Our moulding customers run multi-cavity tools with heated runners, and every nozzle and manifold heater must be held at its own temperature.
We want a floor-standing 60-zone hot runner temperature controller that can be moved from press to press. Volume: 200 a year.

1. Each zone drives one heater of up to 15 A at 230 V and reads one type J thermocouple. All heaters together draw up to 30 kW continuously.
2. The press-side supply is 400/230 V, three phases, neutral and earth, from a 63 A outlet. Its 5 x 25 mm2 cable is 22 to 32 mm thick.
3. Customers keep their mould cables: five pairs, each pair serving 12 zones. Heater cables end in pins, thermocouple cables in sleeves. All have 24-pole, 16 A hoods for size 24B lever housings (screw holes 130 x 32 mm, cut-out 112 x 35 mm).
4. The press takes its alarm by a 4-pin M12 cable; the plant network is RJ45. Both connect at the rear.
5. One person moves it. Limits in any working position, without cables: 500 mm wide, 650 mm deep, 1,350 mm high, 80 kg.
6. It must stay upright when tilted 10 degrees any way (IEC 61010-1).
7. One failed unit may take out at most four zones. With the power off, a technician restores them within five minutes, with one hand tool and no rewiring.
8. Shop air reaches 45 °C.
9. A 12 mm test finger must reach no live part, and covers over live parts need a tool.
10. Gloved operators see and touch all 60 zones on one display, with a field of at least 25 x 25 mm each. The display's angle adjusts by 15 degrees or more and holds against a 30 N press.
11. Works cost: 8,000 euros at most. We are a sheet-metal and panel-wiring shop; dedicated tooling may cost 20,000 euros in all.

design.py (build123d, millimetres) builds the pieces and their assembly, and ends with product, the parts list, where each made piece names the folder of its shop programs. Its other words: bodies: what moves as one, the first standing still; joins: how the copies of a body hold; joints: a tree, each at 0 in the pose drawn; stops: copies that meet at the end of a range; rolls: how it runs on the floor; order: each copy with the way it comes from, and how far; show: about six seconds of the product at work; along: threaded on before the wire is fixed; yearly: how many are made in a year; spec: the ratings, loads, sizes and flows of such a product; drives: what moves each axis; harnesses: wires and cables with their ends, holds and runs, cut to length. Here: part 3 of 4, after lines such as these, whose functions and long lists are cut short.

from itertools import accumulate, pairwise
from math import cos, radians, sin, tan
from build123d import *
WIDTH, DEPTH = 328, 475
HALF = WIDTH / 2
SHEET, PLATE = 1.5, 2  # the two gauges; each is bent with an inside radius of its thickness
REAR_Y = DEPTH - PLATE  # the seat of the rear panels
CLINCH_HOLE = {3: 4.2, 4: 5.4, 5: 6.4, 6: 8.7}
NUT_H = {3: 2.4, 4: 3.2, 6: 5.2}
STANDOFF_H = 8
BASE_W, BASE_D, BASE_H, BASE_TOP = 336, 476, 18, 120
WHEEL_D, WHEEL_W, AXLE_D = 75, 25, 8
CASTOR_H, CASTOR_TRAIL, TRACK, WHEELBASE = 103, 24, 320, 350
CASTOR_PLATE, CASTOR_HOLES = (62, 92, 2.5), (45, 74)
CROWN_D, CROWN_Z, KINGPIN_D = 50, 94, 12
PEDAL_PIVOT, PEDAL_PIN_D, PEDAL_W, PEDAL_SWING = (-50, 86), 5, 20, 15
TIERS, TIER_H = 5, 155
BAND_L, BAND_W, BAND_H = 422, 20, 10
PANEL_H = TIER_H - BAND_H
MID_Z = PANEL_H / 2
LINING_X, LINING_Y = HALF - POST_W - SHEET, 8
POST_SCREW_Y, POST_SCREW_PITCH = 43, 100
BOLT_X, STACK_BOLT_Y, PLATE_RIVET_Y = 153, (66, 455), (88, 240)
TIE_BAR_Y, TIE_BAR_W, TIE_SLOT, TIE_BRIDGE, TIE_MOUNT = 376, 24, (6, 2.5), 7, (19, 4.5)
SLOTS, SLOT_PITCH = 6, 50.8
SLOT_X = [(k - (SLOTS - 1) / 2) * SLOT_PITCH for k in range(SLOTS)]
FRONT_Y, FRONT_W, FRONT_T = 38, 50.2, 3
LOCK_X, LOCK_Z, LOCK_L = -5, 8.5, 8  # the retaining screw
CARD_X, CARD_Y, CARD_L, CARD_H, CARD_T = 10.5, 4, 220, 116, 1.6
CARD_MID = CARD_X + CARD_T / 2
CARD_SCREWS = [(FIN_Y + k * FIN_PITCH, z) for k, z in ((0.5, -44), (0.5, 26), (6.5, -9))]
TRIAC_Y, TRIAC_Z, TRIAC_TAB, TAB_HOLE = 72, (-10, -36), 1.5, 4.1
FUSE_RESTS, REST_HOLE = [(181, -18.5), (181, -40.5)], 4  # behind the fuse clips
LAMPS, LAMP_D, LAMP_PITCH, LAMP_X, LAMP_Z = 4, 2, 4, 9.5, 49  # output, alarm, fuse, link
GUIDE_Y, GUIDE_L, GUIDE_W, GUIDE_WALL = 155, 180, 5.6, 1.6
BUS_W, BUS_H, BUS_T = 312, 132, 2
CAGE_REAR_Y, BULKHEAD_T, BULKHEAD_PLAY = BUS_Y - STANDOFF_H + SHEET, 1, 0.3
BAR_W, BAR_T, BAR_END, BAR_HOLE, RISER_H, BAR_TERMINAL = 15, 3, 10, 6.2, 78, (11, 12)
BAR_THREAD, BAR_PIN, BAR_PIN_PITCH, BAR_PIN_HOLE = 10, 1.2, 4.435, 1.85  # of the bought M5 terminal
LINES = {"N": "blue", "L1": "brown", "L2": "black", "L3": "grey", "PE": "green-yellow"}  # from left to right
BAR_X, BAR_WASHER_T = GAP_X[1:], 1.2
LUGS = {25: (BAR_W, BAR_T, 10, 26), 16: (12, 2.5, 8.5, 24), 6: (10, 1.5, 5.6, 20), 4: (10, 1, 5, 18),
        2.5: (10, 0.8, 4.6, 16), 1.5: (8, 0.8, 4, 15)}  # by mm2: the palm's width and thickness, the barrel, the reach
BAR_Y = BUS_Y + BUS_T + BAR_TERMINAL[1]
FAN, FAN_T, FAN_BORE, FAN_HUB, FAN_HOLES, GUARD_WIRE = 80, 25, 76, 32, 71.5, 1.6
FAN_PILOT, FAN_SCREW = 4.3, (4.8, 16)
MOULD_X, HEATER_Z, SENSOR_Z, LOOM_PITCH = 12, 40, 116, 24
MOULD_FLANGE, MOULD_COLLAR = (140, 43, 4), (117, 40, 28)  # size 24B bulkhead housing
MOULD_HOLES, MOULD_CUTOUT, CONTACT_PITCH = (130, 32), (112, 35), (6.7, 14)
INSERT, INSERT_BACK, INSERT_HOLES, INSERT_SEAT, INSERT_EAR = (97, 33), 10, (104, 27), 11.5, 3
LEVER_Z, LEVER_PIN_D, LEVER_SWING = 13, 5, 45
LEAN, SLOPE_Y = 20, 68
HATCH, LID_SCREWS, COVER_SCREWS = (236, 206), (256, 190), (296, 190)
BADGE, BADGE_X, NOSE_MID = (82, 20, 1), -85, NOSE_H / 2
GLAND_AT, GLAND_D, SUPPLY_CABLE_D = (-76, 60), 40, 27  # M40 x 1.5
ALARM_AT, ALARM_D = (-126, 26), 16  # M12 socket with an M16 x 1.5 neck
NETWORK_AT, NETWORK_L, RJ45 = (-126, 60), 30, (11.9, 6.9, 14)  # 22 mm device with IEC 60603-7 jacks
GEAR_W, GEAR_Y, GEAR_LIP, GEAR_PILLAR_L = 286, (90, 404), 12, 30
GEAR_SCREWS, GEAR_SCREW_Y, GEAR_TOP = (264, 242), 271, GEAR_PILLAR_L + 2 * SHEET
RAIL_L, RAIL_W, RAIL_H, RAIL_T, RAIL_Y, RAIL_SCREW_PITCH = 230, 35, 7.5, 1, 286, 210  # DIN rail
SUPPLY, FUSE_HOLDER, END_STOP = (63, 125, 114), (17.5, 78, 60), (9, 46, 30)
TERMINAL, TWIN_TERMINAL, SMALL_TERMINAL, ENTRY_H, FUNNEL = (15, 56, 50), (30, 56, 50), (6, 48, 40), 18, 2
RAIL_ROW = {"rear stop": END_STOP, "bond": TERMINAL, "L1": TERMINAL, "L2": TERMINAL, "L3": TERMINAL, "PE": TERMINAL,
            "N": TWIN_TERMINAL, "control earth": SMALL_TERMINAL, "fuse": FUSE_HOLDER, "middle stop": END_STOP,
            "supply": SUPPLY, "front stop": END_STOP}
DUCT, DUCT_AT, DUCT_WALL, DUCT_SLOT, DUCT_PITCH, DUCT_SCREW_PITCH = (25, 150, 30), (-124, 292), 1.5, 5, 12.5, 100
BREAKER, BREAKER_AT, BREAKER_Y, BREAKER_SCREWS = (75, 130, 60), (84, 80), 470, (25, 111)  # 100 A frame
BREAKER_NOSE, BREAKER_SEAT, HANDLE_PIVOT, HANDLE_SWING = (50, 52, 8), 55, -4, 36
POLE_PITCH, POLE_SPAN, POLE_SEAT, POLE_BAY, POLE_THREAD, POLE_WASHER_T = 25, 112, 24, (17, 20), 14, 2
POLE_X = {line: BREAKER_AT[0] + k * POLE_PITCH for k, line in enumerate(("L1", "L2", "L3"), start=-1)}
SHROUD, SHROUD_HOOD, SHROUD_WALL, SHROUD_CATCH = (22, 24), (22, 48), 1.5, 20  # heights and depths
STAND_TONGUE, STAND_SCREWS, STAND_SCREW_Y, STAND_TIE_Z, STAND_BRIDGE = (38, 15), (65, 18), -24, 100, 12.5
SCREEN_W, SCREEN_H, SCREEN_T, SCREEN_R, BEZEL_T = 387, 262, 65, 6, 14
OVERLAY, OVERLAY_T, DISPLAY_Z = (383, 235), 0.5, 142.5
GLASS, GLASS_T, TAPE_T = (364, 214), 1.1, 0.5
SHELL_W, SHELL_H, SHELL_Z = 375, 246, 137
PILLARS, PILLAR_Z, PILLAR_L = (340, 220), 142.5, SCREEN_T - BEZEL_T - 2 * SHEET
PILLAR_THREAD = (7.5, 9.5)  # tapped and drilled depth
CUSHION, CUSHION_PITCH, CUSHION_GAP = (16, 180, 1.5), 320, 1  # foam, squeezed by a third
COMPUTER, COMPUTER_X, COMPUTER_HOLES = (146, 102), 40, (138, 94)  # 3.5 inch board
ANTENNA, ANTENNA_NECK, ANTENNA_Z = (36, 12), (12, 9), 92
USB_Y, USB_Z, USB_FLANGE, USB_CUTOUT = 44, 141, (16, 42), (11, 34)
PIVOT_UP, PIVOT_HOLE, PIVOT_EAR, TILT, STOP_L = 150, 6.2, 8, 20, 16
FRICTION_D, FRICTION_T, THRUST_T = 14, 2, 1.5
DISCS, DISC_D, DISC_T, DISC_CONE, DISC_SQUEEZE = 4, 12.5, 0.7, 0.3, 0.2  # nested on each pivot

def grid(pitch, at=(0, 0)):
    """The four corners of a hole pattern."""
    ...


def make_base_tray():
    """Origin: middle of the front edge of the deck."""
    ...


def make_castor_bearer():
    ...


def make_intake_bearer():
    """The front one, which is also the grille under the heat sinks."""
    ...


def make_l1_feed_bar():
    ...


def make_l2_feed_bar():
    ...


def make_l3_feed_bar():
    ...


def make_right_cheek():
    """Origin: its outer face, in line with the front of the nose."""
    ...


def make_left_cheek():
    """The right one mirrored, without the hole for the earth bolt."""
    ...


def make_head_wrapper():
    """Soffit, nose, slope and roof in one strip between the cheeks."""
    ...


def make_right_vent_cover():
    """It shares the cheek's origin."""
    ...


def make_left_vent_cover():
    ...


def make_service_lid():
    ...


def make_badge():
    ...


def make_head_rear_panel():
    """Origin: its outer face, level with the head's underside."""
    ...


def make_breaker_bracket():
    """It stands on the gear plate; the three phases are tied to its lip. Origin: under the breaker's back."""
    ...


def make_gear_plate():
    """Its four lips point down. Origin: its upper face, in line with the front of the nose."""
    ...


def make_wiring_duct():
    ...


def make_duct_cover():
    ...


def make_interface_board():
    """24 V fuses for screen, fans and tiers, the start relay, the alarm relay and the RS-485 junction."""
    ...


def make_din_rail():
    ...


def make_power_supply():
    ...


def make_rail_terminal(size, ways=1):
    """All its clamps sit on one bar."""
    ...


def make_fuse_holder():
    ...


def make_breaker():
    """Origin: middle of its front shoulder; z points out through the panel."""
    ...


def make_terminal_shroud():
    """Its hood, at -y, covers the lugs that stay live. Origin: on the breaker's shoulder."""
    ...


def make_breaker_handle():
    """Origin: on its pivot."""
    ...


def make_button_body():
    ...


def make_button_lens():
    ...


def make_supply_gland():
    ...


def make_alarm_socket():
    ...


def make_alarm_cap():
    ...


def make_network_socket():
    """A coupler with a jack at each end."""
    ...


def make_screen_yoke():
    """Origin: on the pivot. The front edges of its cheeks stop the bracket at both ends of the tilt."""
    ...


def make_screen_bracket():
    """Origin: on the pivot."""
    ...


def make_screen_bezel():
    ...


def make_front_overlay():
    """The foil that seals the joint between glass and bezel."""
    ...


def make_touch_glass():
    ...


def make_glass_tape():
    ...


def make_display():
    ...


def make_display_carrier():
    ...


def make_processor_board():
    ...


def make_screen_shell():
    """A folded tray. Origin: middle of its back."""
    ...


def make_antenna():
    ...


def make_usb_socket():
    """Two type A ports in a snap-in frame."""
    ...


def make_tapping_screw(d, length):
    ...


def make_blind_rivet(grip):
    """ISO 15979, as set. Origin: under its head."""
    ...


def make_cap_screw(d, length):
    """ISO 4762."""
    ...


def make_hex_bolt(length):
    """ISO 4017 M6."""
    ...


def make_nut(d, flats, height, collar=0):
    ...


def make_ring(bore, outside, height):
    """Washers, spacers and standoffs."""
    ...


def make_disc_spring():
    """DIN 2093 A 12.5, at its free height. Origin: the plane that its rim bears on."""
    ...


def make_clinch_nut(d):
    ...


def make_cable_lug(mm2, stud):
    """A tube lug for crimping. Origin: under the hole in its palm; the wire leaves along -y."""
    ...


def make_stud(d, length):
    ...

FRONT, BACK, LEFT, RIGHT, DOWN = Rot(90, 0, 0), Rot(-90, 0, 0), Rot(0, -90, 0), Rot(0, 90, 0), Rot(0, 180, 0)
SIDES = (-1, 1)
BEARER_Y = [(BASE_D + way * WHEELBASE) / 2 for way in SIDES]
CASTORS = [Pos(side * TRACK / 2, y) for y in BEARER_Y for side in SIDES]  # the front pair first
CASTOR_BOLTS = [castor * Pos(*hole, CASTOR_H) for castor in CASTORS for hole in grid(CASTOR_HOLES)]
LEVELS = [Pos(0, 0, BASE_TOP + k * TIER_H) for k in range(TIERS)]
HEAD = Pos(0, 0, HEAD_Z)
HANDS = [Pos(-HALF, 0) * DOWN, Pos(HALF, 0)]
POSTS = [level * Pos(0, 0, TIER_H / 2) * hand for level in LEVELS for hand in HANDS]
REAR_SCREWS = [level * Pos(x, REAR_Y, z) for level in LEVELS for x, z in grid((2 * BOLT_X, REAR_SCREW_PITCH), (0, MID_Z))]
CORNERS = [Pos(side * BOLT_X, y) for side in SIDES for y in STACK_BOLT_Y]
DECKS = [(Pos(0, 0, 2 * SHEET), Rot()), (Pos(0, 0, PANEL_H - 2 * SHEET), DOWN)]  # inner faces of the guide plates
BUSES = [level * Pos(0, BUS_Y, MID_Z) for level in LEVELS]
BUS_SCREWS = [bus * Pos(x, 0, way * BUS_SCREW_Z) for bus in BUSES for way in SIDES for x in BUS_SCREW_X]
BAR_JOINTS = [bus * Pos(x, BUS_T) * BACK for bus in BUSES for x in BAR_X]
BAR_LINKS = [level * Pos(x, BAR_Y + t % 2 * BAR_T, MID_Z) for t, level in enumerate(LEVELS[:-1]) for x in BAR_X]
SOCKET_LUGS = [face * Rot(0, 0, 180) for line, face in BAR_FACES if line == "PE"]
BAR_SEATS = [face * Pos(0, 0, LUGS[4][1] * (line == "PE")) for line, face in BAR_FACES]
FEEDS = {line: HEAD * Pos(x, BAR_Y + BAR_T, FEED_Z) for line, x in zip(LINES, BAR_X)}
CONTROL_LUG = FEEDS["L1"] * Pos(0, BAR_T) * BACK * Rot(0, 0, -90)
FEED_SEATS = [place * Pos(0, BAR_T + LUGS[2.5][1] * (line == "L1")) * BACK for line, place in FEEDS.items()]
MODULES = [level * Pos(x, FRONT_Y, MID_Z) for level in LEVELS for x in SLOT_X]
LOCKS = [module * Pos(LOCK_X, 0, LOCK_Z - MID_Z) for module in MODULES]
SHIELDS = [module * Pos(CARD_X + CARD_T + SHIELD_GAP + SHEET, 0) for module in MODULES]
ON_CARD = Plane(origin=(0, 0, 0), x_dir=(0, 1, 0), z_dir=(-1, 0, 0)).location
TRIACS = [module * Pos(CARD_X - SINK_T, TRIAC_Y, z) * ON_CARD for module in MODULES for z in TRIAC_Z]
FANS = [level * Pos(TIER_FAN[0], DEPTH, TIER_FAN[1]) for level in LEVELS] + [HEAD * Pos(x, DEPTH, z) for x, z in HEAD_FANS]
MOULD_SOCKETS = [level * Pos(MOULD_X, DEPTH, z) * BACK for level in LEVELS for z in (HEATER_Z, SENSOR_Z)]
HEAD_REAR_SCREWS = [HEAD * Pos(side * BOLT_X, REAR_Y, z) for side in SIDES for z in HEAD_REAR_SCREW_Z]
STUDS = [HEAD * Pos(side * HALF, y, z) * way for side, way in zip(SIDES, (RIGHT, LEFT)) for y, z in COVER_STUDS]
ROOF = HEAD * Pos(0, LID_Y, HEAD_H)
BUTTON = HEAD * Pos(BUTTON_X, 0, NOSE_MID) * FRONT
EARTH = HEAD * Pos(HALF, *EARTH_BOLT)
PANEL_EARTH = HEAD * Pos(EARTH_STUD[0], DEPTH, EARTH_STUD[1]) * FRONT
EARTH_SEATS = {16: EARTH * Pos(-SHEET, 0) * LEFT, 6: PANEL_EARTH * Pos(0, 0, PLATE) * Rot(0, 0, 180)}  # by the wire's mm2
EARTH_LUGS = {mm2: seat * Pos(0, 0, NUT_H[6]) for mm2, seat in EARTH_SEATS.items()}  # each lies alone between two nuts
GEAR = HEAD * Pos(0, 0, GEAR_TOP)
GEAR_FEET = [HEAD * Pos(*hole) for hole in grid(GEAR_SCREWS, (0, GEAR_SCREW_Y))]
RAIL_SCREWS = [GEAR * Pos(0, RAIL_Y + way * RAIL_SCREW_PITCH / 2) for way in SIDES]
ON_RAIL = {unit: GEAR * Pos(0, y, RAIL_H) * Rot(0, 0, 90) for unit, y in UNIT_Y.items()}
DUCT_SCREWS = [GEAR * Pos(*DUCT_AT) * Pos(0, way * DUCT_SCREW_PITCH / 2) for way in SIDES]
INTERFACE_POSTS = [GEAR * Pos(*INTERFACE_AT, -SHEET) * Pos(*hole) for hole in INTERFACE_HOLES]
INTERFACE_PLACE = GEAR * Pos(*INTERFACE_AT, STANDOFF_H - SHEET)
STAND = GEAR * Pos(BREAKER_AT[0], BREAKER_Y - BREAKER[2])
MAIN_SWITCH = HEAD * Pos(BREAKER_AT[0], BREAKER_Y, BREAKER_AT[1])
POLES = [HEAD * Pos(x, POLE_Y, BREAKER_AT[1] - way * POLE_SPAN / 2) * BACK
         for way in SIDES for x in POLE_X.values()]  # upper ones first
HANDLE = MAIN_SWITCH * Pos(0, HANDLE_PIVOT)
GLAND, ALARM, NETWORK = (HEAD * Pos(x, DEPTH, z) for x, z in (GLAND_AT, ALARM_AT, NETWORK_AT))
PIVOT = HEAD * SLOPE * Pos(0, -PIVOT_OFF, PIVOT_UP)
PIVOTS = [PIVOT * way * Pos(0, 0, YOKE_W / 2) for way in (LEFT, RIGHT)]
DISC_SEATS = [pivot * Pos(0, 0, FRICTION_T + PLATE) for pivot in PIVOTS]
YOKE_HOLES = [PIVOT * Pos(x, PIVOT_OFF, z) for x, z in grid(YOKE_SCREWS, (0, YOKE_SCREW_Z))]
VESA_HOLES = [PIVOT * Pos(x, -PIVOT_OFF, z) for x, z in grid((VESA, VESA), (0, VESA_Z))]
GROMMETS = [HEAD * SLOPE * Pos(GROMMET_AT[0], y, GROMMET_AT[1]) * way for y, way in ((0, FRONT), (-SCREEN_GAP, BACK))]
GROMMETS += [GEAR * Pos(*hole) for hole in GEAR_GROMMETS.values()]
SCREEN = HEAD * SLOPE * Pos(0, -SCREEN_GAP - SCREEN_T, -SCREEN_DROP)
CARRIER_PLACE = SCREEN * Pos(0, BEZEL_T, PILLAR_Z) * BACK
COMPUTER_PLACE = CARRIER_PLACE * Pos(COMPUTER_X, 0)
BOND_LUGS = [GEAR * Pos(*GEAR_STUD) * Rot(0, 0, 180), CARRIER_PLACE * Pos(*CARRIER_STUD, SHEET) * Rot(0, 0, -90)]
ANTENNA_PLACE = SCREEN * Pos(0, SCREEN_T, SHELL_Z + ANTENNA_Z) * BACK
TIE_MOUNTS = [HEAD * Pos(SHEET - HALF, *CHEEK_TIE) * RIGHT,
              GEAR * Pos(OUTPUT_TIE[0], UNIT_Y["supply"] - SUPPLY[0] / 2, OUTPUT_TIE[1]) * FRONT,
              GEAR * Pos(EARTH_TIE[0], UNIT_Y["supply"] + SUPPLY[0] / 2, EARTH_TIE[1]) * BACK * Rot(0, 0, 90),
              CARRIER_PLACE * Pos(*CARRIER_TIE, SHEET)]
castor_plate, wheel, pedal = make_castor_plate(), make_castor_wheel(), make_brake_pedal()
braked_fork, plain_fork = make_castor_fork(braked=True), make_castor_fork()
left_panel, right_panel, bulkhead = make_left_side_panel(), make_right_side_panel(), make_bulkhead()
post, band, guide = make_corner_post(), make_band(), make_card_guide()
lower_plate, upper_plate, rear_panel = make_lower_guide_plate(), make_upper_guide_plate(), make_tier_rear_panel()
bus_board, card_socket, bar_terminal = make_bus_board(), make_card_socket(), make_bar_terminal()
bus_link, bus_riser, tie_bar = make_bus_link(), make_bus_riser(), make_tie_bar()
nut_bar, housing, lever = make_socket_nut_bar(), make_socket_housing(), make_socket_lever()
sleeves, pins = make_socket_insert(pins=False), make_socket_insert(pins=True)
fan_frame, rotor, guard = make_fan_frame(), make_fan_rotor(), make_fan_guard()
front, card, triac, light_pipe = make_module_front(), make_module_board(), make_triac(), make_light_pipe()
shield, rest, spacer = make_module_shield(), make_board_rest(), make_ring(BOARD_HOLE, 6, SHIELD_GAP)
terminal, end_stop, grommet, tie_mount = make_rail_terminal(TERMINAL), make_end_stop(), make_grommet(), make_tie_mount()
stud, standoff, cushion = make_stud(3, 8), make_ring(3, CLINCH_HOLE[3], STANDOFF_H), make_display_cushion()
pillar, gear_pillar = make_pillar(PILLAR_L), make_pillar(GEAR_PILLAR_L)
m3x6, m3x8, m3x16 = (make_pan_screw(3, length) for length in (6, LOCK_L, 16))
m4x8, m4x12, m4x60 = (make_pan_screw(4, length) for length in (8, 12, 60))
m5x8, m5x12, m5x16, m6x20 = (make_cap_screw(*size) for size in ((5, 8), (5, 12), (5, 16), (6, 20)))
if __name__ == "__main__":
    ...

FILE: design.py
    fan_screw, plate_rivet, bar_rivet = make_tapping_screw(*FAN_SCREW), make_blind_rivet(2 * SHEET), make_blind_rivet(SHEET + PLATE)
    m6x10, m3_nut, lock_nut = make_hex_bolt(10), make_nut(3, 5.5, NUT_H[3]), make_nut(6, 10, NUT_H[6], collar=1.8)
    clinch = {d: make_clinch_nut(d) for d in CLINCH_HOLE}
    m6_nut, m8x16, pole_washer = make_nut(6, 10, NUT_H[6]), make_cap_screw(8, 16), make_ring(8.1, 14.8, POLE_WASHER_T)
    feed_lug, pole_lug, socket_lug = make_cable_lug(25, 5), make_cable_lug(25, 8), make_cable_lug(4, 5)
    bar_washer, disc_spring = make_ring(5.3, 11, BAR_WASHER_T), make_disc_spring()
    friction_washer, thrust_washer = (make_ring(PIVOT_HOLE, FRICTION_D, t) for t in (FRICTION_T, THRUST_T))
    bond_stud, bond_lug, bond_nut = make_stud(4, 10), make_cable_lug(1.5, 4), make_nut(4, 7, NUT_H[4], collar=1.8)

    assembly = Compound(children=[
        Pos(0, 0, BASE_TOP) * make_base_tray(),  # Base tray-1
        Pos(0, BEARER_Y[0], CASTOR_H) * make_intake_bearer(),  # Intake bearer-1
        Pos(0, BEARER_Y[1], CASTOR_H) * make_castor_bearer(),  # Castor bearer-1
        *[bolt * Pos(0, 0, PLATE) * clinch[6] for bolt in CASTOR_BOLTS],  # Castor nut
        *[corner * Pos(0, 0, BASE_TOP - PLATE) * DOWN * clinch[5] for corner in CORNERS],  # Base nut
        *[castor * castor_plate for castor in CASTORS[:2]],  # Front castor plate
        *[castor * braked_fork for castor in CASTORS[:2]],  # Front castor fork
        *[castor * wheel for castor in CASTORS[:2]],  # Front castor wheel
        *[castor * pedal for castor in CASTORS[:2]],  # Brake pedal
        *[castor * castor_plate for castor in CASTORS[2:]],  # Rear castor plate
        *[castor * plain_fork for castor in CASTORS[2:]],  # Rear castor fork
        *[castor * wheel for castor in CASTORS[2:]],  # Rear castor wheel
        *[bolt * Pos(0, 0, -CASTOR_PLATE[2]) * DOWN * Rot(0, 0, 90) * m6x10 for bolt in CASTOR_BOLTS],  # Castor bolt

        *[level * Pos(-HALF, 0, MID_Z) * left_panel for level in LEVELS],  # Left side panel
        *[level * Pos(HALF, 0, MID_Z) * right_panel for level in LEVELS],  # Right side panel
        *[place * post for place in POSTS],  # Corner post
        *[place * Pos(LINING_X - HALF, POST_SCREW_Y, way * POST_SCREW_PITCH / 2) * LEFT * m3x6
          for place in POSTS for way in SIDES],  # Post screw
        *[level * corner * Pos(0, 0, PANEL_H - SHEET) * DOWN * clinch[5] for level in LEVELS for corner in CORNERS],  # Stack nut
        *[place * Pos(0, -SHEET) * FRONT * clinch[4] for place in REAR_SCREWS],  # Rear nut
        *[level * Pos(0, 0, SHEET) * lower_plate for level in LEVELS],  # Lower guide plate
        *[place * Pos(0, SHEET) * BACK * clinch[3] for place in LOCKS],  # Retaining nut
        *[level * Pos(0, 0, PANEL_H - SHEET) * upper_plate for level in LEVELS],  # Upper guide plate
        *[level * deck * Pos(x + CARD_MID, GUIDE_Y) * way * guide
          for level in LEVELS for deck, way in DECKS for x in SLOT_X],  # Card guide
        *[level * deck * Pos(side * BOLT_X, y) * way * Pos(0, 0, -2 * SHEET) * plate_rivet
          for level in LEVELS for deck, way in DECKS for side in SIDES for y in PLATE_RIVET_Y],  # Plate rivet
        *[level * Pos(0, TIE_BAR_Y, z) * tie_bar for level in LEVELS for z in (SHEET, PANEL_H - SHEET - PLATE)],  # Tie bar
        *[level * deck * Pos(side * BOLT_X, TIE_BAR_Y) * way * Pos(0, 0, -2 * SHEET) * bar_rivet
          for level in LEVELS for deck, way in DECKS for side in SIDES],  # Tie bar rivet
        *[place * Pos(0, -STANDOFF_H) * BACK * standoff for place in BUS_SCREWS],  # Bus standoff
        *[level * Pos(0, CAGE_REAR_Y) * bulkhead for level in LEVELS],  # Bulkhead
        *[bus * BACK * bus_board for bus in BUSES],  # Bus board
        *[bus * Pos(x + CARD_MID, 0) * FRONT * card_socket for bus in BUSES for x in SLOT_X],  # Card socket
        *[place * bar_terminal for place in BAR_JOINTS],  # Bar terminal
        *[place * Pos(0, BUS_T) * BACK * m3x6 for place in BUS_SCREWS],  # Bus screw
        *[level * Pos(0, 0, TIER_H - BAND_H / 2) * hand * band for level in LEVELS for hand in HANDS],  # Band
        *[LEVELS[0] * corner * Pos(0, 0, SHEET) * m5x8 for corner in CORNERS],  # Base bolt
        *[level * corner * Pos(0, 0, TIER_H + SHEET) * m5x16 for level in LEVELS for corner in CORNERS],  # Stack bolt
        *[place * bus_link for place in BAR_LINKS],  # Bus link
        *[LEVELS[-1] * Pos(x, BAR_Y, MID_Z) * bus_riser for x in BAR_X],  # Bus riser
        *[place * socket_lug for place in SOCKET_LUGS],  # Socket earth lug
        *[seat * bar_washer for seat in BAR_SEATS],  # Bar washer
        *[seat * Pos(0, 0, BAR_WASHER_T) * m5x12 for seat in BAR_SEATS[:len(LINES)]],  # Bar end screw
        *[seat * Pos(0, 0, BAR_WASHER_T) * m5x16 for seat in BAR_SEATS[len(LINES):]],  # Bar screw
        *[place * Pos(0, -BAR_T) * FRONT * clinch[5] for place in FEEDS.values()],  # Feed nut
        FEEDS["L1"] * make_l1_feed_bar(),  # L1 feed bar-1
        FEEDS["L2"] * make_l2_feed_bar(),  # L2 feed bar-1
        FEEDS["L3"] * make_l3_feed_bar(),  # L3 feed bar-1
        *[FEEDS[line] * BACK * feed_lug for line in ("N", "PE")],  # Feed lug
        CONTROL_LUG * make_cable_lug(2.5, 5),  # Control lug-1
        *[seat * bar_washer for seat in FEED_SEATS],  # Feed washer
        *[seat * Pos(0, 0, BAR_WASHER_T) * m5x12 for seat in FEED_SEATS],  # Feed bolt
        *[level * Pos(0, DEPTH) * rear_panel for level in LEVELS],  # Tier rear panel
        *[place * Pos(0, PLATE) * BACK * m4x8 for place in REAR_SCREWS],  # Rear screw
        *[place * housing for place in MOULD_SOCKETS[::2]],  # Heater socket
        *[place * sleeves for place in MOULD_SOCKETS[::2]],  # Heater socket insert
        *[place * Pos(0, 0, LEVER_Z) * lever for place in MOULD_SOCKETS[::2]],  # Heater socket lever
        *[place * housing for place in MOULD_SOCKETS[1::2]],  # Sensor socket
        *[place * pins for place in MOULD_SOCKETS[1::2]],  # Sensor socket insert
        *[place * Pos(0, 0, LEVER_Z) * lever for place in MOULD_SOCKETS[1::2]],  # Sensor socket lever
        *[level * Pos(MOULD_X + side * MOULD_HOLES[0] / 2, REAR_Y, (HEATER_Z + SENSOR_Z) / 2) * FRONT * nut_bar
          for level in LEVELS for side in SIDES],  # Socket nut bar
        *[place * Pos(*hole, MOULD_FLANGE[2]) * m4x12 for place in MOULD_SOCKETS for hole in grid(MOULD_HOLES)],  # Socket screw
        *[place * Pos(*hole, INSERT_SEAT + INSERT_EAR) * m3x8
          for place in MOULD_SOCKETS for hole in grid(INSERT_HOLES)],  # Insert screw
        *[fan * Pos(0, -PLATE) * FRONT * fan_frame for fan in FANS],  # Fan frame
        *[fan * Pos(0, -PLATE) * FRONT * rotor for fan in FANS],  # Fan rotor
        *[fan * BACK * guard for fan in FANS],  # Fan guard
        *[fan * BACK * Pos(*hole, GUARD_WIRE) * fan_screw for fan in FANS for hole in grid((FAN_HOLES, FAN_HOLES))],  # Fan screw

        *[module * Pos(0, 0, BAND_H / 2) * front for module in MODULES],  # Module front
        *[module * Pos(CARD_X + CARD_T, CARD_Y) * ON_CARD * card for module in MODULES],  # Module board
        *[place * shield for place in SHIELDS],  # Module shield
        *[place * Pos(0, y, z) * LEFT * rest for place in SHIELDS for y, z in FUSE_RESTS],  # Board rest
        *[place * Pos(-SHEET, y, z) * LEFT * spacer for place in SHIELDS for y, z in CARD_SCREWS],  # Shield spacer
        *[place * Pos(0, y, z) * RIGHT * m3x16 for place in SHIELDS for y, z in CARD_SCREWS],  # Board screw
        *[place * triac for place in TRIACS],  # Triac
        *[place * Pos(0, 0, TRIAC_TAB) * m3x6 for place in TRIACS],  # Triac screw
        *[module * Pos(LAMP_X, 0, LAMP_Z) * FRONT * light_pipe for module in MODULES],  # Light pipe
        *[place * Pos(0, -FRONT_T) * FRONT * m3x8 for place in LOCKS],  # Retaining screw

        HEAD * make_head_wrapper(),  # Head wrapper-1
        HEAD * Pos(-HALF, 0) * make_left_cheek(),  # Left cheek-1
        HEAD * Pos(HALF, 0) * make_right_cheek(),  # Right cheek-1
        *[place * Pos(0, -SHEET) * FRONT * clinch[4] for place in HEAD_REAR_SCREWS],  # Head nut
        HEAD * Pos(-HALF, 0) * make_left_vent_cover(),  # Left vent cover-1
        HEAD * Pos(HALF, 0) * make_right_vent_cover(),  # Right vent cover-1
        *[place * Pos(0, 0, -SHEET) * stud for place in STUDS],  # Cover stud
        *[place * Pos(0, 0, SHEET) * m3_nut for place in STUDS],  # Cover nut
        *[ROOF * Pos(*hole, -SHEET) * DOWN * clinch[3] for hole in grid(COVER_SCREWS)],  # Roof nut
        *[ROOF * Pos(*hole, SHEET) * m3x6 for hole in grid(COVER_SCREWS)],  # Cover screw
        *[ROOF * Pos(*hole, -SHEET) * DOWN * clinch[3] for hole in grid(LID_SCREWS)],  # Lid nut
        ROOF * make_service_lid(),  # Service lid-1
        *[ROOF * Pos(*hole, SHEET) * m3x6 for hole in grid(LID_SCREWS)],  # Lid screw
        HEAD * Pos(BADGE_X, 0, NOSE_MID) * FRONT * make_badge(),  # Badge-1
        BUTTON * make_button_body(),  # Button body-1
        BUTTON * make_button_lens(),  # Button lens-1
        BUTTON * Pos(0, 0, -SHEET) * DOWN * make_nut(22, 25, 3),  # Button nut-1
        EARTH * RIGHT * make_ring(6.4, 12, 1.6),  # Earth washer-1
        EARTH * Pos(1.6, 0) * RIGHT * make_hex_bolt(20),  # Earth bolt-1
        *[seat * m6_nut for seat in EARTH_SEATS.values()],  # Earth nut
        EARTH_LUGS[16] * make_cable_lug(16, 6),  # Earth bolt lug-1
        EARTH_LUGS[6] * make_cable_lug(6, 6),  # Earth stud lug-1
        *[lug * Pos(0, 0, LUGS[mm2][1]) * lock_nut for mm2, lug in EARTH_LUGS.items()],  # Earth lock nut
        *[foot * DOWN * clinch[4] for foot in GEAR_FEET],  # Pillar nut
        *[foot * Pos(0, 0, SHEET) * gear_pillar for foot in GEAR_FEET],  # Gear pillar
        GEAR * make_gear_plate(),  # Gear plate-1
        *[foot * Pos(0, 0, GEAR_TOP) * m4x8 for foot in GEAR_FEET],  # Gear plate screw
        GEAR * Pos(0, RAIL_Y) * Rot(0, 0, 90) * make_din_rail(),  # DIN rail-1
        *[place * Pos(0, 0, -SHEET) * DOWN * clinch[4] for place in RAIL_SCREWS],  # Rail nut
        *[place * Pos(0, 0, RAIL_T) * m4x8 for place in RAIL_SCREWS],  # Rail screw
        ON_RAIL["supply"] * make_power_supply(),  # Power supply-1
        ON_RAIL["fuse"] * make_fuse_holder(),  # Fuse holder-1
        *[ON_RAIL[line] * terminal for line in POLE_X],  # Input terminal
        ON_RAIL["N"] * make_rail_terminal(TWIN_TERMINAL, ways=2),  # Neutral terminal-1
        *[ON_RAIL[unit] * terminal for unit in ("PE", "bond")],  # Earth terminal
        ON_RAIL["control earth"] * make_rail_terminal(SMALL_TERMINAL),  # Control earth terminal-1
        *[ON_RAIL[unit] * end_stop for unit, size in RAIL_ROW.items() if size == END_STOP],  # End stop
        GEAR * Pos(*DUCT_AT) * make_wiring_duct(),  # Wiring duct-1
        *[place * Pos(0, 0, -SHEET) * DOWN * clinch[4] for place in DUCT_SCREWS],  # Duct nut
        *[place * Pos(0, 0, DUCT_WALL) * m4x8 for place in DUCT_SCREWS],  # Duct screw
        GEAR * Pos(*DUCT_AT, DUCT[2] - DUCT_WALL) * make_duct_cover(),  # Duct cover-1
        *[place * tie_mount for place in TIE_MOUNTS],  # Tie mount
        *[place * standoff for place in INTERFACE_POSTS],  # Interface standoff
        INTERFACE_PLACE * make_interface_board(),  # Interface board-1
        *[place * Pos(0, 0, STANDOFF_H + CARD_T) * m3x6 for place in INTERFACE_POSTS],  # Interface screw
        HEAD * Pos(0, DEPTH) * make_head_rear_panel(),  # Head rear panel-1
        PANEL_EARTH * make_stud(6, 20),  # Earth stud-1
        *[place * Pos(0, PLATE) * BACK * m4x8 for place in HEAD_REAR_SCREWS],  # Head screw
        STAND * make_breaker_bracket(),  # Breaker bracket-1
        *[STAND * Pos(*hole, -SHEET) * DOWN * m4x8 for hole in grid(STAND_SCREWS, (0, STAND_SCREW_Y))],  # Bracket screw
        MAIN_SWITCH * BACK * make_breaker(),  # Breaker-1
        HANDLE * Rot(HANDLE_SWING / 2, 0, 0) * BACK * make_breaker_handle(),  # Breaker handle-1
        *[MAIN_SWITCH * Pos(x, BREAKER_SEAT - BREAKER[2], z) * BACK * m4x60 for x, z in grid(BREAKER_SCREWS)],  # Breaker screw
        *[pole * pole_lug for pole in POLES[:3]],  # Pole lug
        *[pole * Pos(0, 0, BAR_T) * pole_washer for pole in POLES],  # Pole washer
        *[pole * Pos(0, 0, BAR_T + POLE_WASHER_T) * m8x16 for pole in POLES],  # Pole screw
        MAIN_SWITCH * Pos(0, 0, (BREAKER[1] - SHROUD[0]) / 2) * BACK * make_terminal_shroud(),  # Terminal shroud-1
        GLAND * BACK * make_supply_gland(),  # Supply gland-1
        GLAND * Pos(0, -PLATE) * FRONT * make_nut(GLAND_D, 48, 7),  # Gland nut-1
        ALARM * BACK * make_alarm_socket(),  # Alarm socket-1
        ALARM * Pos(0, 7) * BACK * make_alarm_cap(),  # Alarm socket cap-1
        ALARM * Pos(0, -PLATE) * FRONT * make_nut(ALARM_D, 19, 3),  # Alarm socket nut-1
        NETWORK * BACK * make_network_socket(),  # Network socket-1
        NETWORK * Pos(0, -PLATE) * FRONT * make_nut(22, 25, 3),  # Network socket nut-1

        PIVOT * make_screen_yoke(),  # Screen yoke-1
        *[place * Pos(0, SHEET) * BACK * clinch[4] for place in YOKE_HOLES],  # Yoke nut
        *[place * Pos(0, -PLATE) * FRONT * m4x8 for place in YOKE_HOLES],  # Yoke screw
        PIVOT * make_screen_bracket(),  # Screen bracket-1
        *[place * friction_washer for place in PIVOTS],  # Friction washer
        *[place * Pos(0, 0, k * DISC_T) * disc_spring for place in DISC_SEATS for k in range(DISCS)],  # Disc spring
        *[place * Pos(0, 0, DISCS * DISC_T + DISC_CONE - DISC_SQUEEZE) * m6x20 for place in DISC_SEATS],  # Pivot screw
        *[place * Pos(0, 0, -PLATE) * DOWN * thrust_washer for place in PIVOTS],  # Thrust washer
        *[place * Pos(0, 0, -PLATE - THRUST_T) * DOWN * lock_nut for place in PIVOTS],  # Pivot nut
        *[place * Pos(0, 0, -SHEET) * bond_stud for place in BOND_LUGS],  # Bond stud
        *[place * bond_lug for place in BOND_LUGS],  # Bond lug
        *[place * Pos(0, 0, LUGS[1.5][1]) * bond_nut for place in BOND_LUGS],  # Bond nut
        *[place * grommet for place in GROMMETS],  # Grommet
        SCREEN * make_screen_bezel(),  # Screen bezel-1
        SCREEN * Pos(0, OVERLAY_T + GLASS_T, DISPLAY_Z) * BACK * make_glass_tape(),  # Glass tape-1
        SCREEN * Pos(0, OVERLAY_T, DISPLAY_Z) * BACK * make_touch_glass(),  # Touch glass-1
        SCREEN * Pos(0, 0, DISPLAY_Z) * BACK * make_front_overlay(),  # Front overlay-1
        SCREEN * Pos(0, BEZEL_T - CUSHION_GAP, DISPLAY_Z) * FRONT * make_display(),  # Display-1
        *[CARRIER_PLACE * Pos(side * CUSHION_PITCH / 2, 0, -CUSHION[2]) * cushion for side in SIDES],  # Display cushion
        CARRIER_PLACE * make_display_carrier(),  # Display carrier-1
        *[CARRIER_PLACE * Pos(*hole, SHEET) * pillar for hole in grid(PILLARS)],  # Screen pillar
        *[COMPUTER_PLACE * Pos(*hole) * standoff for hole in grid(COMPUTER_HOLES)],  # Processor standoff
        COMPUTER_PLACE * Pos(0, 0, STANDOFF_H) * make_processor_board(),  # Processor board-1
        *[COMPUTER_PLACE * Pos(*hole, STANDOFF_H + CARD_T) * m3x6 for hole in grid(COMPUTER_HOLES)],  # Processor screw
        SCREEN * Pos(0, SCREEN_T, SHELL_Z) * make_screen_shell(),  # Screen shell-1
        *[CARRIER_PLACE * Pos(*hole, SCREEN_T - BEZEL_T) * m4x8 for hole in grid(PILLARS)],  # Shell screw
        SCREEN * Pos(SHELL_W / 2, USB_Y, USB_Z) * Plane.YZ.location * make_usb_socket(),  # USB socket-1
        ANTENNA_PLACE * make_antenna(),  # Antenna-1
        ANTENNA_PLACE * Pos(0, 0, -SHEET) * DOWN * make_nut(ANTENNA_NECK[0], 17, 4),  # Antenna nut-1
        *[place * Pos(0, -SHEET) * FRONT * clinch[4] for place in VESA_HOLES],  # VESA nut
        *[place * Pos(0, PLATE) * BACK * m4x8 for place in VESA_HOLES],  # VESA screw
    ])


# ================================================================ Product
YELLOW, GREY, SCREEN_GREY, SILVER = "#f6e62a paint", "#85879c paint", "#6c6b80 paint", "anodised aluminium"
STEEL, GALVANISED, MILD_STEEL = "steel DC01", "galvanised steel DX51D", "mild steel S235"
PROFILE, ALLOY_SHEET = "aluminium 6063-T6", "aluminium 5052-H32"
INSULATED = "#b5482a plastic"  # epoxy over tin
UP, UNDER, AHEAD, BEHIND, PORT, STARBOARD = [0, 0, 1], [0, 0, -1], [0, -1, 0], [0, 1, 0], [-1, 0, 0], [1, 0, 0]
FLANKS = (("Left", PORT, STARBOARD), ("Right", STARBOARD, PORT))  # with the way out and the way in
OFF_SLOPE = [0, -cos(radians(LEAN)), sin(radians(LEAN))]
INTO_SLOPE = [-v for v in OFF_SLOPE]
UP_SLOPE = [0, sin(radians(LEAN)), cos(radians(LEAN))]
LOCK_TURNS = 360 * (LOCK_L - FRONT_T) / 0.5


def made(name, material, finish, **more):
    return {name: {"folder": name.lower().replace(" ", "_"), "material": material, "finish": finish, **more}}


def bought(what, *names, **more):
    return {name: {"bought": what, **more} for name in names}


def thread(d, pitch, start, end, male=False):
    return {"male": male, "d": d, "pitch": pitch, "from": list(start), "to": list(end)}


def pillar_threads(length):
    return [thread(4, 0.7, (0, 0, 0), (0, 0, -PILLAR_THREAD[0]), male=True), thread(4, 0.7, (0, 0, length), (0, 0, length - 10))]


def some(name, count, group=0):
    """The copies of a piece that belong to one group, where each group has that many."""
    return [f"{name}-{group * count + k + 1}" for k in range(count)]


def at(place, *offset):
    return [round(v, 2) for v in (place * Pos(*offset)).position]


def put(copies, way=None, travel=20):
    copies = [copies] if isinstance(copies, str) else copies
    return {"put": copies, "from": way, "travel": travel} if way else {"put": copies}


def lead(copies, *path):
    """A step whose way in has several moves, given from the place outward."""
    return {"put": copies, "path": list(path)}


def group(name, *steps):
    return {"group": name, "steps": list(steps)}


def joint(name, kind, on, where, axis, **more):
    """A joint that moves the body of its own name."""
    return {"name": name, "type": kind, "on": on, "moves": name, "at": where, "axis": axis, **more}


def joined(copies, to, how):
    return [[copy, to, how] for copy in copies]


BRAKED_CASTOR, CASTOR = "swivel castor 75 x 25 with wheel brake, 60 kg", "swivel castor 75 x 25, 60 kg"
HEATER_SOCKET = "heavy-duty connector 24B, bulkhead housing with lever, 24 sleeves 16 A 500 V"
SENSOR_SOCKET = "heavy-duty connector 24B, bulkhead housing with lever, 24 thermocouple pins"
FAN_UNIT, BREAKER_UNIT = "axial fan 80 x 25 with brushless motor, 24 V 3.6 W", "moulded-case circuit breaker, 3 poles, 63 A 400 V"
BUTTON_UNIT = "push button switch 22 mm with lamp, 24 V"
INSERT_THREADS = [thread(3, 0.5, (*hole, INSERT_SEAT), (*hole, 0)) for hole in grid(INSERT_HOLES)]
POLE_THREADS = [thread(8, 1.25, (x, y, POLE_SEAT - BREAKER[2]), (x, y, POLE_SEAT - BREAKER[2] - POLE_THREAD))
                for x in (-POLE_PITCH, 0, POLE_PITCH) for y in (-POLE_SPAN / 2, POLE_SPAN / 2)]

pieces = {
    **made("Base tray", STEEL, GREY),
    **made("Intake bearer", STEEL, GREY),
    **made("Castor bearer", STEEL, GREY),
    **made("Left side panel", STEEL, YELLOW),
    **made("Right side panel", STEEL, YELLOW),
    **made("Corner post", PROFILE, SILVER),
    **made("Band", PROFILE, GREY),
    **made("Lower guide plate", GALVANISED, "zinc steel"),
    **made("Upper guide plate", GALVANISED, "zinc steel"),
    **made("Bulkhead", "PC V0", "black plastic"),
    **made("Tie bar", GALVANISED, "zinc steel"),
    **made("Card guide", "PA6 V0", "black plastic"),
    **made("Bus board", "FR4", "green plastic"),
    **made("Bus link", "copper ETP", INSULATED),
    **made("Bus riser", "copper ETP", INSULATED),
    **made("L1 feed bar", "copper ETP", INSULATED),
    **made("L2 feed bar", "copper ETP", INSULATED),
    **made("L3 feed bar", "copper ETP", INSULATED),
    **made("Tier rear panel", STEEL, YELLOW),
    **made("Socket nut bar", MILD_STEEL, "zinc steel"),
    **made("Module front", PROFILE, SILVER),
    **made("Module board", "FR4", "green plastic"),
    **made("Module shield", ALLOY_SHEET, "aluminium"),
    **made("Head wrapper", STEEL, YELLOW),
    **made("Left cheek", STEEL, YELLOW),
    **made("Right cheek", STEEL, YELLOW),
    **made("Left vent cover", STEEL, GREY),
    **made("Right vent cover", STEEL, GREY),
    **made("Service lid", STEEL, GREY),
    **made("Badge", "acrylic", "black plastic"),
    **made("Gear plate", GALVANISED, "zinc steel"),
    **made("Interface board", "FR4", "green plastic"),
    **made("Head rear panel", STEEL, YELLOW),
    **made("Breaker bracket", MILD_STEEL, "zinc steel"),
    **made("Screen yoke", GALVANISED, "black paint"),
    **made("Screen bracket", GALVANISED, "black paint"),
    **made("Screen bezel", "aluminium 6061-T6", SCREEN_GREY),
    **made("Glass tape", "foam", "black plastic"),
    **made("Front overlay", "PC", "#1a161e plastic"),
    **made("Display cushion", "foam", "black plastic"),
    **made("Display carrier", ALLOY_SHEET, "aluminium"),
    **made("Screen shell", ALLOY_SHEET, SCREEN_GREY),

    **bought(BRAKED_CASTOR, "Front castor plate", "Front castor fork", finish="zinc steel", material="steel", grams=190),
    **bought(BRAKED_CASTOR, "Front castor wheel", finish="#2a2226 plastic", material="PA6", grams=150),
    **bought(BRAKED_CASTOR, "Brake pedal", finish="#4c4a58 plastic", material="PA6-GF30", grams=25),
    **bought(CASTOR, "Rear castor plate", "Rear castor fork", finish="zinc steel", material="steel", grams=180),
    **bought(CASTOR, "Rear castor wheel", finish="#2a2226 plastic", material="PA6", grams=150),
    **bought("card edge connector 2 x 18, pitch 5.08, 15 A 250 V, keyed", "Card socket",
             finish="black plastic", material="PBT-GF30 V0", grams=20),
    **bought("board power terminal M5, 85 A", "Bar terminal", finish="brass", material="brass", grams=11,
             threads=[thread(5, 0.8, (0, 0, BAR_TERMINAL[1]), (0, 0, BAR_TERMINAL[1] - BAR_THREAD))]),
    **bought(HEATER_SOCKET, "Heater socket", finish="grey paint", material="aluminium", grams=110, threads=INSERT_THREADS),
    **bought(HEATER_SOCKET, "Heater socket insert", finish="#b9b9b0 plastic", material="PC V0", grams=130),
    **bought(HEATER_SOCKET, "Heater socket lever", finish="zinc steel", material="steel", grams=45),
    **bought(SENSOR_SOCKET, "Sensor socket", finish="grey paint", material="aluminium", grams=110, threads=INSERT_THREADS),

    **bought(SENSOR_SOCKET, "Sensor socket insert", finish="#b9b9b0 plastic", material="PC V0", grams=120),
    **bought(SENSOR_SOCKET, "Sensor socket lever", finish="zinc steel", material="steel", grams=45),
    **bought(FAN_UNIT, "Fan frame", finish="black plastic", material="PBT-GF30 V0", grams=55),
    **bought(FAN_UNIT, "Fan rotor", finish="black plastic", material="PBT-GF30 V0", grams=30),
    **bought("wire finger guard 80", "Fan guard", finish="chrome", material="steel", grams=16),
    **bought("triac 600 V 40 A, insulated TO-218", "Triac", finish="black plastic", material="copper", grams=5),
    **bought("snap-in board support post, 6 high", "Board rest", finish="white plastic", material="PA6 V0", grams=0.15),
    **bought("spacer sleeve 3.2 x 6 x 6", "Shield spacer", finish="brass", material="brass", grams=1),
    **bought("light pipe, 4 x 2 mm at pitch 4, press-in", "Light pipe", finish="clear", material="PC", grams=0.3),
    **bought(BUTTON_UNIT, "Button body", finish="chrome", material="stainless steel 304", grams=30,
             threads=[thread(22, 1, (0, 0, 0), (0, 0, -20), male=True)]),
    **bought(BUTTON_UNIT, "Button lens", finish="#ffd21e plastic", material="PC", grams=2),
    **bought("panel nut M22 x 1", "Button nut", "Network socket nut", finish="chrome", material="brass", grams=4,
             threads=[thread(22, 1, (0, 0, 0), (0, 0, 3))]),
    **bought("DIN rail 35 x 7.5, EN 60715", "DIN rail", finish="zinc steel", material="steel", grams=94),
    **bought("DIN rail power supply 230 V to 24 V 10 A", "Power supply", finish="aluminium", material="aluminium", grams=1000),
    **bought("DIN rail fuse holder 10 x 38 with 4 A fuse", "Fuse holder", finish="white plastic", material="PA6 V0", grams=60),
    **bought("DIN rail terminal block 35 mm2, 125 A", "Input terminal", finish="grey plastic", material="PA6 V0", grams=30),
    **bought("DIN rail earth terminal block 35 mm2", "Earth terminal", finish="#7fb530 plastic", material="PA6 V0", grams=45),
    **bought("DIN rail twin terminal block 2 x 35 mm2, 125 A", "Neutral terminal",
             finish="#2f6fd0 plastic", material="PA6 V0", grams=60),
    **bought("DIN rail earth terminal block 4 mm2", "Control earth terminal",
             finish="#7fb530 plastic", material="PA6 V0", grams=13),
    **bought("slotted wiring duct 25 x 30, cut to 150", "Wiring duct", finish="grey plastic", material="PVC", grams=20),
    **bought("cover for wiring duct 25, cut to 150", "Duct cover", finish="grey plastic", material="PVC", grams=11),
    **bought("self-adhesive cable tie mount 19 x 19", "Tie mount", finish="white plastic", material="PA6 V0", grams=0.8),
    **bought("DIN rail end clamp", "End stop", finish="grey plastic", material="PA6 V0", grams=10),
    **bought(BREAKER_UNIT, "Breaker", finish="#d8d8d2 plastic", material="BMC", grams=700, threads=POLE_THREADS),
    **bought(BREAKER_UNIT, "Breaker handle", finish="black plastic", material="PA6-GF30 V0", grams=6),
    **bought("pan head mounting screw M4 x 60, from the breaker's kit", "Breaker screw",
             finish="zinc steel", material="steel", grams=6, threads=[thread(4, 0.7, (0, 0, -40), (0, 0, -60), male=True)]),
    **bought("snap-on terminal shroud for the breaker, 3 poles", "Terminal shroud",
             finish="black plastic", material="PC V0", grams=8),
    **bought("cable gland M40 x 1.5 for 22 to 32", "Supply gland", finish="black plastic", material="PA6", grams=35,
             threads=[thread(GLAND_D, 1.5, (0, 0, 0), (0, 0, -11), male=True)]),
    **bought("gland lock nut M40 x 1.5", "Gland nut", finish="black plastic", material="PA6", grams=5,
             threads=[thread(GLAND_D, 1.5, (0, 0, 0), (0, 0, 6))]),
    **bought("M12 panel socket, 4 pins", "Alarm socket", finish="chrome", material="brass", grams=20,
             threads=[thread(ALARM_D, 1.5, (0, 0, 0), (0, 0, -10), male=True), thread(12, 1, (0, 0, 6), (0, 0, 16), male=True)]),
    **bought("panel nut M16 x 1.5", "Alarm socket nut", finish="chrome", material="brass", grams=3,
             threads=[thread(ALARM_D, 1.5, (0, 0, 0), (0, 0, 3))]),
    **bought("sealing cap M12 x 1", "Alarm socket cap", finish="black plastic", material="PA6", grams=1,
             threads=[thread(12, 1, (0, 0, 0), (0, 0, 9))]),
    **bought("RJ45 panel coupler Cat6, 22 mm", "Network socket", finish="black plastic", material="PA6 V0", grams=16,
             threads=[thread(22, 1, (0, 0, 0), (0, 0, -NETWORK_L), male=True)]),
    **bought("Wi-Fi puck antenna 2.4 and 5 GHz with U.FL lead", "Antenna", finish="black plastic", material="ABS", grams=18,
             threads=[thread(ANTENNA_NECK[0], 1, (0, 0, 0), (0, 0, -ANTENNA_NECK[1]), male=True)]),
    **bought("panel nut M12 x 1", "Antenna nut", finish="chrome", material="brass", grams=4,
             threads=[thread(ANTENNA_NECK[0], 1, (0, 0, 0), (0, 0, 4))]),
    **bought("grommet 14 in 20", "Grommet", finish="black rubber", material="rubber", grams=2),
    **bought("capacitive touch glass 15.6 inch", "Touch glass", finish="clear", material="glass", grams=400),
    **bought("TFT display 15.6 inch 1920 x 1080, 12 V 10 W", "Display", finish="#8fbbe0 plastic", material="glass", grams=900),
    **bought("single-board computer 3.5 inch, 24 V 15 W", "Processor board", finish="green plastic", material="FR4", grams=300),
    **bought("twin USB-A panel socket, snap-in", "USB socket", finish="#4c4a58 plastic", material="PC", grams=15),
    **bought("hexagon pillar M4 x 48, male and female", "Screen pillar", finish="brass", material="brass", grams=16,
             threads=pillar_threads(PILLAR_L)),
    **bought("hexagon pillar M4 x 30, male and female", "Gear pillar", finish="zinc steel", material="steel", grams=10,
             threads=pillar_threads(GEAR_PILLAR_L)),
    **bought("fibre friction washer 6.2 x 14 x 2", "Friction washer",
             finish="#6b3326 plastic", material="vulcanised fibre", grams=0.5),
    **bought("PTFE-faced steel thrust washer 6.2 x 14 x 1.5", "Thrust washer", finish="tin", material="steel", grams=1.4),
    **bought("disc spring DIN 2093 A 12.5", "Disc spring", finish="blackened steel", material="spring steel", grams=0.5,
             flexible=True),
    **bought("conical spring washer DIN 6796 M5", "Bar washer", "Feed washer",
             finish="zinc steel", material="spring steel", grams=0.7),
    **bought("spring washer DIN 127 B8", "Pole washer", finish="zinc steel", material="spring steel", grams=1.6),
    **bought("tube cable lug 25 mm2 M5", "Feed lug", finish="tin", material="copper", grams=12),
    **bought("tube cable lug 25 mm2 M8", "Pole lug", finish="tin", material="copper", grams=12),
    **bought("tube cable lug 16 mm2 M6", "Earth bolt lug", finish="tin", material="copper", grams=8),
    **bought("tube cable lug 6 mm2 M6", "Earth stud lug", finish="tin", material="copper", grams=3),
    **bought("tube cable lug 4 mm2 M5", "Socket earth lug", finish="tin", material="copper", grams=2),
    **bought("tube cable lug 2.5 mm2 M5", "Control lug", finish="tin", material="copper", grams=1.5),
    **bought("tube cable lug 1.5 mm2 M4", "Bond lug", finish="tin", material="copper", grams=1),
    **bought("blind rivet ISO 15979 4 x 8", "Plate rivet", "Tie bar rivet", finish="zinc steel", material="steel", grams=1, set=True),
    **bought("CLINCH M3", "Retaining nut", "Lid nut", "Roof nut"),
    **bought("CLINCH M4", "Rear nut", "Head nut", "Pillar nut", "Rail nut", "Duct nut", "Yoke nut", "VESA nut"),
    **bought("CLINCH M5", "Base nut", "Stack nut", "Feed nut"),
    **bought("CLINCH M6", "Castor nut"),
    **bought("STANDOFF M3x8", "Bus standoff", "Interface standoff", "Processor standoff"),
    **bought("STUD M3x8", "Cover stud"),
    **bought("STUD M4x10", "Bond stud"),
    **bought("STUD M6x20", "Earth stud"),
    **bought("ISO7045 M3x6", "Post screw", "Bus screw", "Triac screw", "Cover screw", "Lid screw", "Interface screw",
             "Processor screw"),
    **bought("ISO7045 M3x8", "Retaining screw", "Insert screw"),
    **bought("ISO7045 M3x16", "Board screw"),
    **bought("ISO7045 M4x8", "Rear screw", "Rail screw", "Head screw", "Bracket screw", "Gear plate screw", "Duct screw",
             "Yoke screw", "Shell screw", "VESA screw"),
    **bought("ISO7045 M4x12", "Socket screw"),
    **bought("TAPPING 4.8x16", "Fan screw"),
    **bought("ISO4762 M5x8", "Base bolt"),
    **bought("ISO4762 M5x12", "Bar end screw", "Feed bolt"),
    **bought("ISO4762 M5x16", "Stack bolt", "Bar screw"),
    **bought("ISO4762 M6x20", "Pivot screw"),
    **bought("ISO4762 M8x16", "Pole screw"),
    **bought("ISO4017 M6x10", "Castor bolt"),
    **bought("ISO4017 M6x20", "Earth bolt"),
    **bought("ISO7089 M6", "Earth washer"),
    **bought("ISO4032 M6", "Earth nut"),
    **bought("ISO4032 M3", "Cover nut"),
    **bought("ISO10511 M4", "Bond nut"),
    **bought("ISO7040 M6", "Pivot nut", "Earth lock nut"),
}
bodies, joins, joints, stops, drives, order = {"cabinet": ["Base tray-1"]}, [], [], [], [], []

# ---- Base: the bearers are stitch welded under the tray. Castor, base and stack bolts go in with thread locker.
joins += joined(some("Base nut", 4), "Base tray-1", "press")
order += [put("Base tray-1"), put(some("Base nut", 4), UNDER)]
for k, bearer in enumerate(("Intake bearer-1", "Castor bearer-1")):
    joins += [[bearer, "Base tray-1", "weld"], *joined(some("Castor nut", 8, k), bearer, "press")]
    order += [group(f"bearer {k + 1}", put(bearer), put(some("Castor nut", 8, k), UP)), put(f"@bearer {k + 1}", UNDER, 40)]

# The swivels' ball races and the brakes' over-centre catches are inside the bought castors
wheels = []
for k, castor in enumerate(CASTORS):
    plate, fork, tyre = (f"{('Front', 'Rear')[k // 2]} castor {part}-{k % 2 + 1}" for part in ("plate", "fork", "wheel"))
    swivel, axle, brake = (f"{name} {k + 1}" for name in ("swivel", "wheel", "brake"))
    bodies |= {swivel: [fork], axle: [tyre]}
    joints += [joint(swivel, "hinge", "cabinet", at(castor, 0, 0, CROWN_Z), UP),
               joint(axle, "hinge", swivel, at(castor, 0, -CASTOR_TRAIL, WHEEL_D / 2), STARBOARD)]
    wheels.append([axle, tyre])
    if k < 2:
        bodies[brake] = [f"Brake pedal-{k + 1}"]
        joints.append(joint(brake, "hinge", swivel, at(castor, 0, *PEDAL_PIVOT), STARBOARD, range=[0, PEDAL_SWING],
                            holds_by=[*bodies[brake], fork]))
        stops.append({"joint": brake, "at": PEDAL_SWING, "between": [*bodies[brake], tyre]})
    order.append(put([plate, fork, tyre, *bodies.get(brake, [])], UNDER, 40))
    for pair, side in enumerate(SIDES, start=2 * k):
        order.append(lead(some("Castor bolt", 2, pair), [0, 0, -20], [20 * side, 0, 0], [0, 0, -CASTOR_H]))


def fan_steps(k):
    return [put([f"Fan frame-{k + 1}", f"Fan rotor-{k + 1}"], AHEAD, 40), put(f"Fan guard-{k + 1}", BEHIND),
            put(some("Fan screw", 4, k), BEHIND)]


for k, fan in enumerate(FANS):
    name = f"fan {k + 1}"
    bodies[name] = [f"Fan rotor-{k + 1}"]
    joints.append(joint(name, "hinge", "cabinet", at(fan, 0, -PLATE - FAN_T / 2), BEHIND))
    drives.append({"joint": name, "by": [f"Fan frame-{k + 1}", *bodies[name]], "rated": 0.005, "peak": 0.01,
                   "speed": 4000 * 6, "brake": False})

# ---- Tiers: each is riveted together round its bus board, then bolted on the one below.
for t in range(TIERS):
    n, steps = t + 1, []
    behind = some("Bar terminal", len(LINES), t)
    joins += joined(some("Card socket", SLOTS, t) + behind, f"Bus board-{n}", "solder")
    for k, (deck, way) in enumerate((("Lower", UP), ("Upper", UNDER))):
        plate, guides, posts = f"{deck} guide plate-{n}", some("Card guide", SLOTS, 2 * t + k), some("Bus standoff", 3, 2 * t + k)
        nuts = some("Retaining nut", SLOTS, t) if deck == "Lower" else []
        joins += joined(guides, plate, "snap") + joined(posts + nuts, plate, "press") + joined([f"Bulkhead-{n}"], plate, "glue")
        fitted = [put(nuts, BEHIND), put(guides, way), put(f"Bulkhead-{n}", BEHIND)] if nuts else [put(guides, way)]
        order.append(group(f"deck {2 * t + k + 1}", put(plate), put(posts, AHEAD), *fitted))
        steps += [put(f"@deck {2 * t + k + 1}", AHEAD, 40), put(some("Bus screw", 3, 2 * t + k), BEHIND)]
    for k, (hand, outward, inward) in enumerate(FLANKS, start=2 * t):
        joins += joined(some("Stack nut", 2, k) + some("Rear nut", 2, k), f"{hand} side panel-{n}", "press")
        order.append(group(f"side {k + 1}", put(f"{hand} side panel-{n}"), put(some("Stack nut", 2, k), UNDER, 10),
                           put(some("Rear nut", 2, k), AHEAD, 10), put(f"Corner post-{k + 1}", outward),
                           put(some("Post screw", 2, k), inward)))
    steps += [put(f"@side {2 * t + 1}", PORT, 40), put(some("Tie bar", 2, t), STARBOARD, 40),
              put(f"@side {2 * t + 2}", STARBOARD, 40)]
    for k, (deck, outward) in enumerate((("Lower", UNDER), ("Upper", UP)), start=2 * t):
        in_plate, in_bar = some("Plate rivet", 4, k), some("Tie bar rivet", 2, k)
        joins += joined(in_plate, f"{deck} guide plate-{n}", "stake") + joined(in_bar, f"Tie bar-{k + 1}", "stake")
        steps.append(put(in_plate + in_bar, outward))
    order += [group(f"tier {n}", put(f"Bus board-{n}"), put(some("Card socket", SLOTS, t), AHEAD), put(behind, BEHIND), *steps),
              put(f"@tier {n}", UP, 40)]
    for bolt, (x, y) in zip(some("Stack bolt", 4, t - 1) if t else some("Base bolt", 4), grid((-60, 200))):
        order.append(lead([bolt], [0, 0, 40], [x, 0, 0], [0, y, 0]))
    order.append(put(some("Band", 2, t), UP))

# ---- Busbars: they go in from the rear, link by link, so that one tier's bus board can come out alone.
for k in range(1, len(LINES) + 1):
    joins.append([f"Feed nut-{k}", f"Bus riser-{k}", "press"])
    order += [group(f"riser {k}", put(f"Bus riser-{k}"), put(f"Feed nut-{k}", AHEAD)), put(f"@riser {k}", BEHIND)]
BAR_SCREWS = some("Bar end screw", len(LINES)) + some("Bar screw", len(BAR_LINKS))
order += [put(some("Bus link", len(LINES), t), BEHIND) for layer in (0, 1) for t in range(layer, TIERS - 1, 2)]
order += [put(some("Socket earth lug", TIERS), BEHIND), put(some("Bar washer", len(BAR_JOINTS)), BEHIND), put(BAR_SCREWS, BEHIND)]
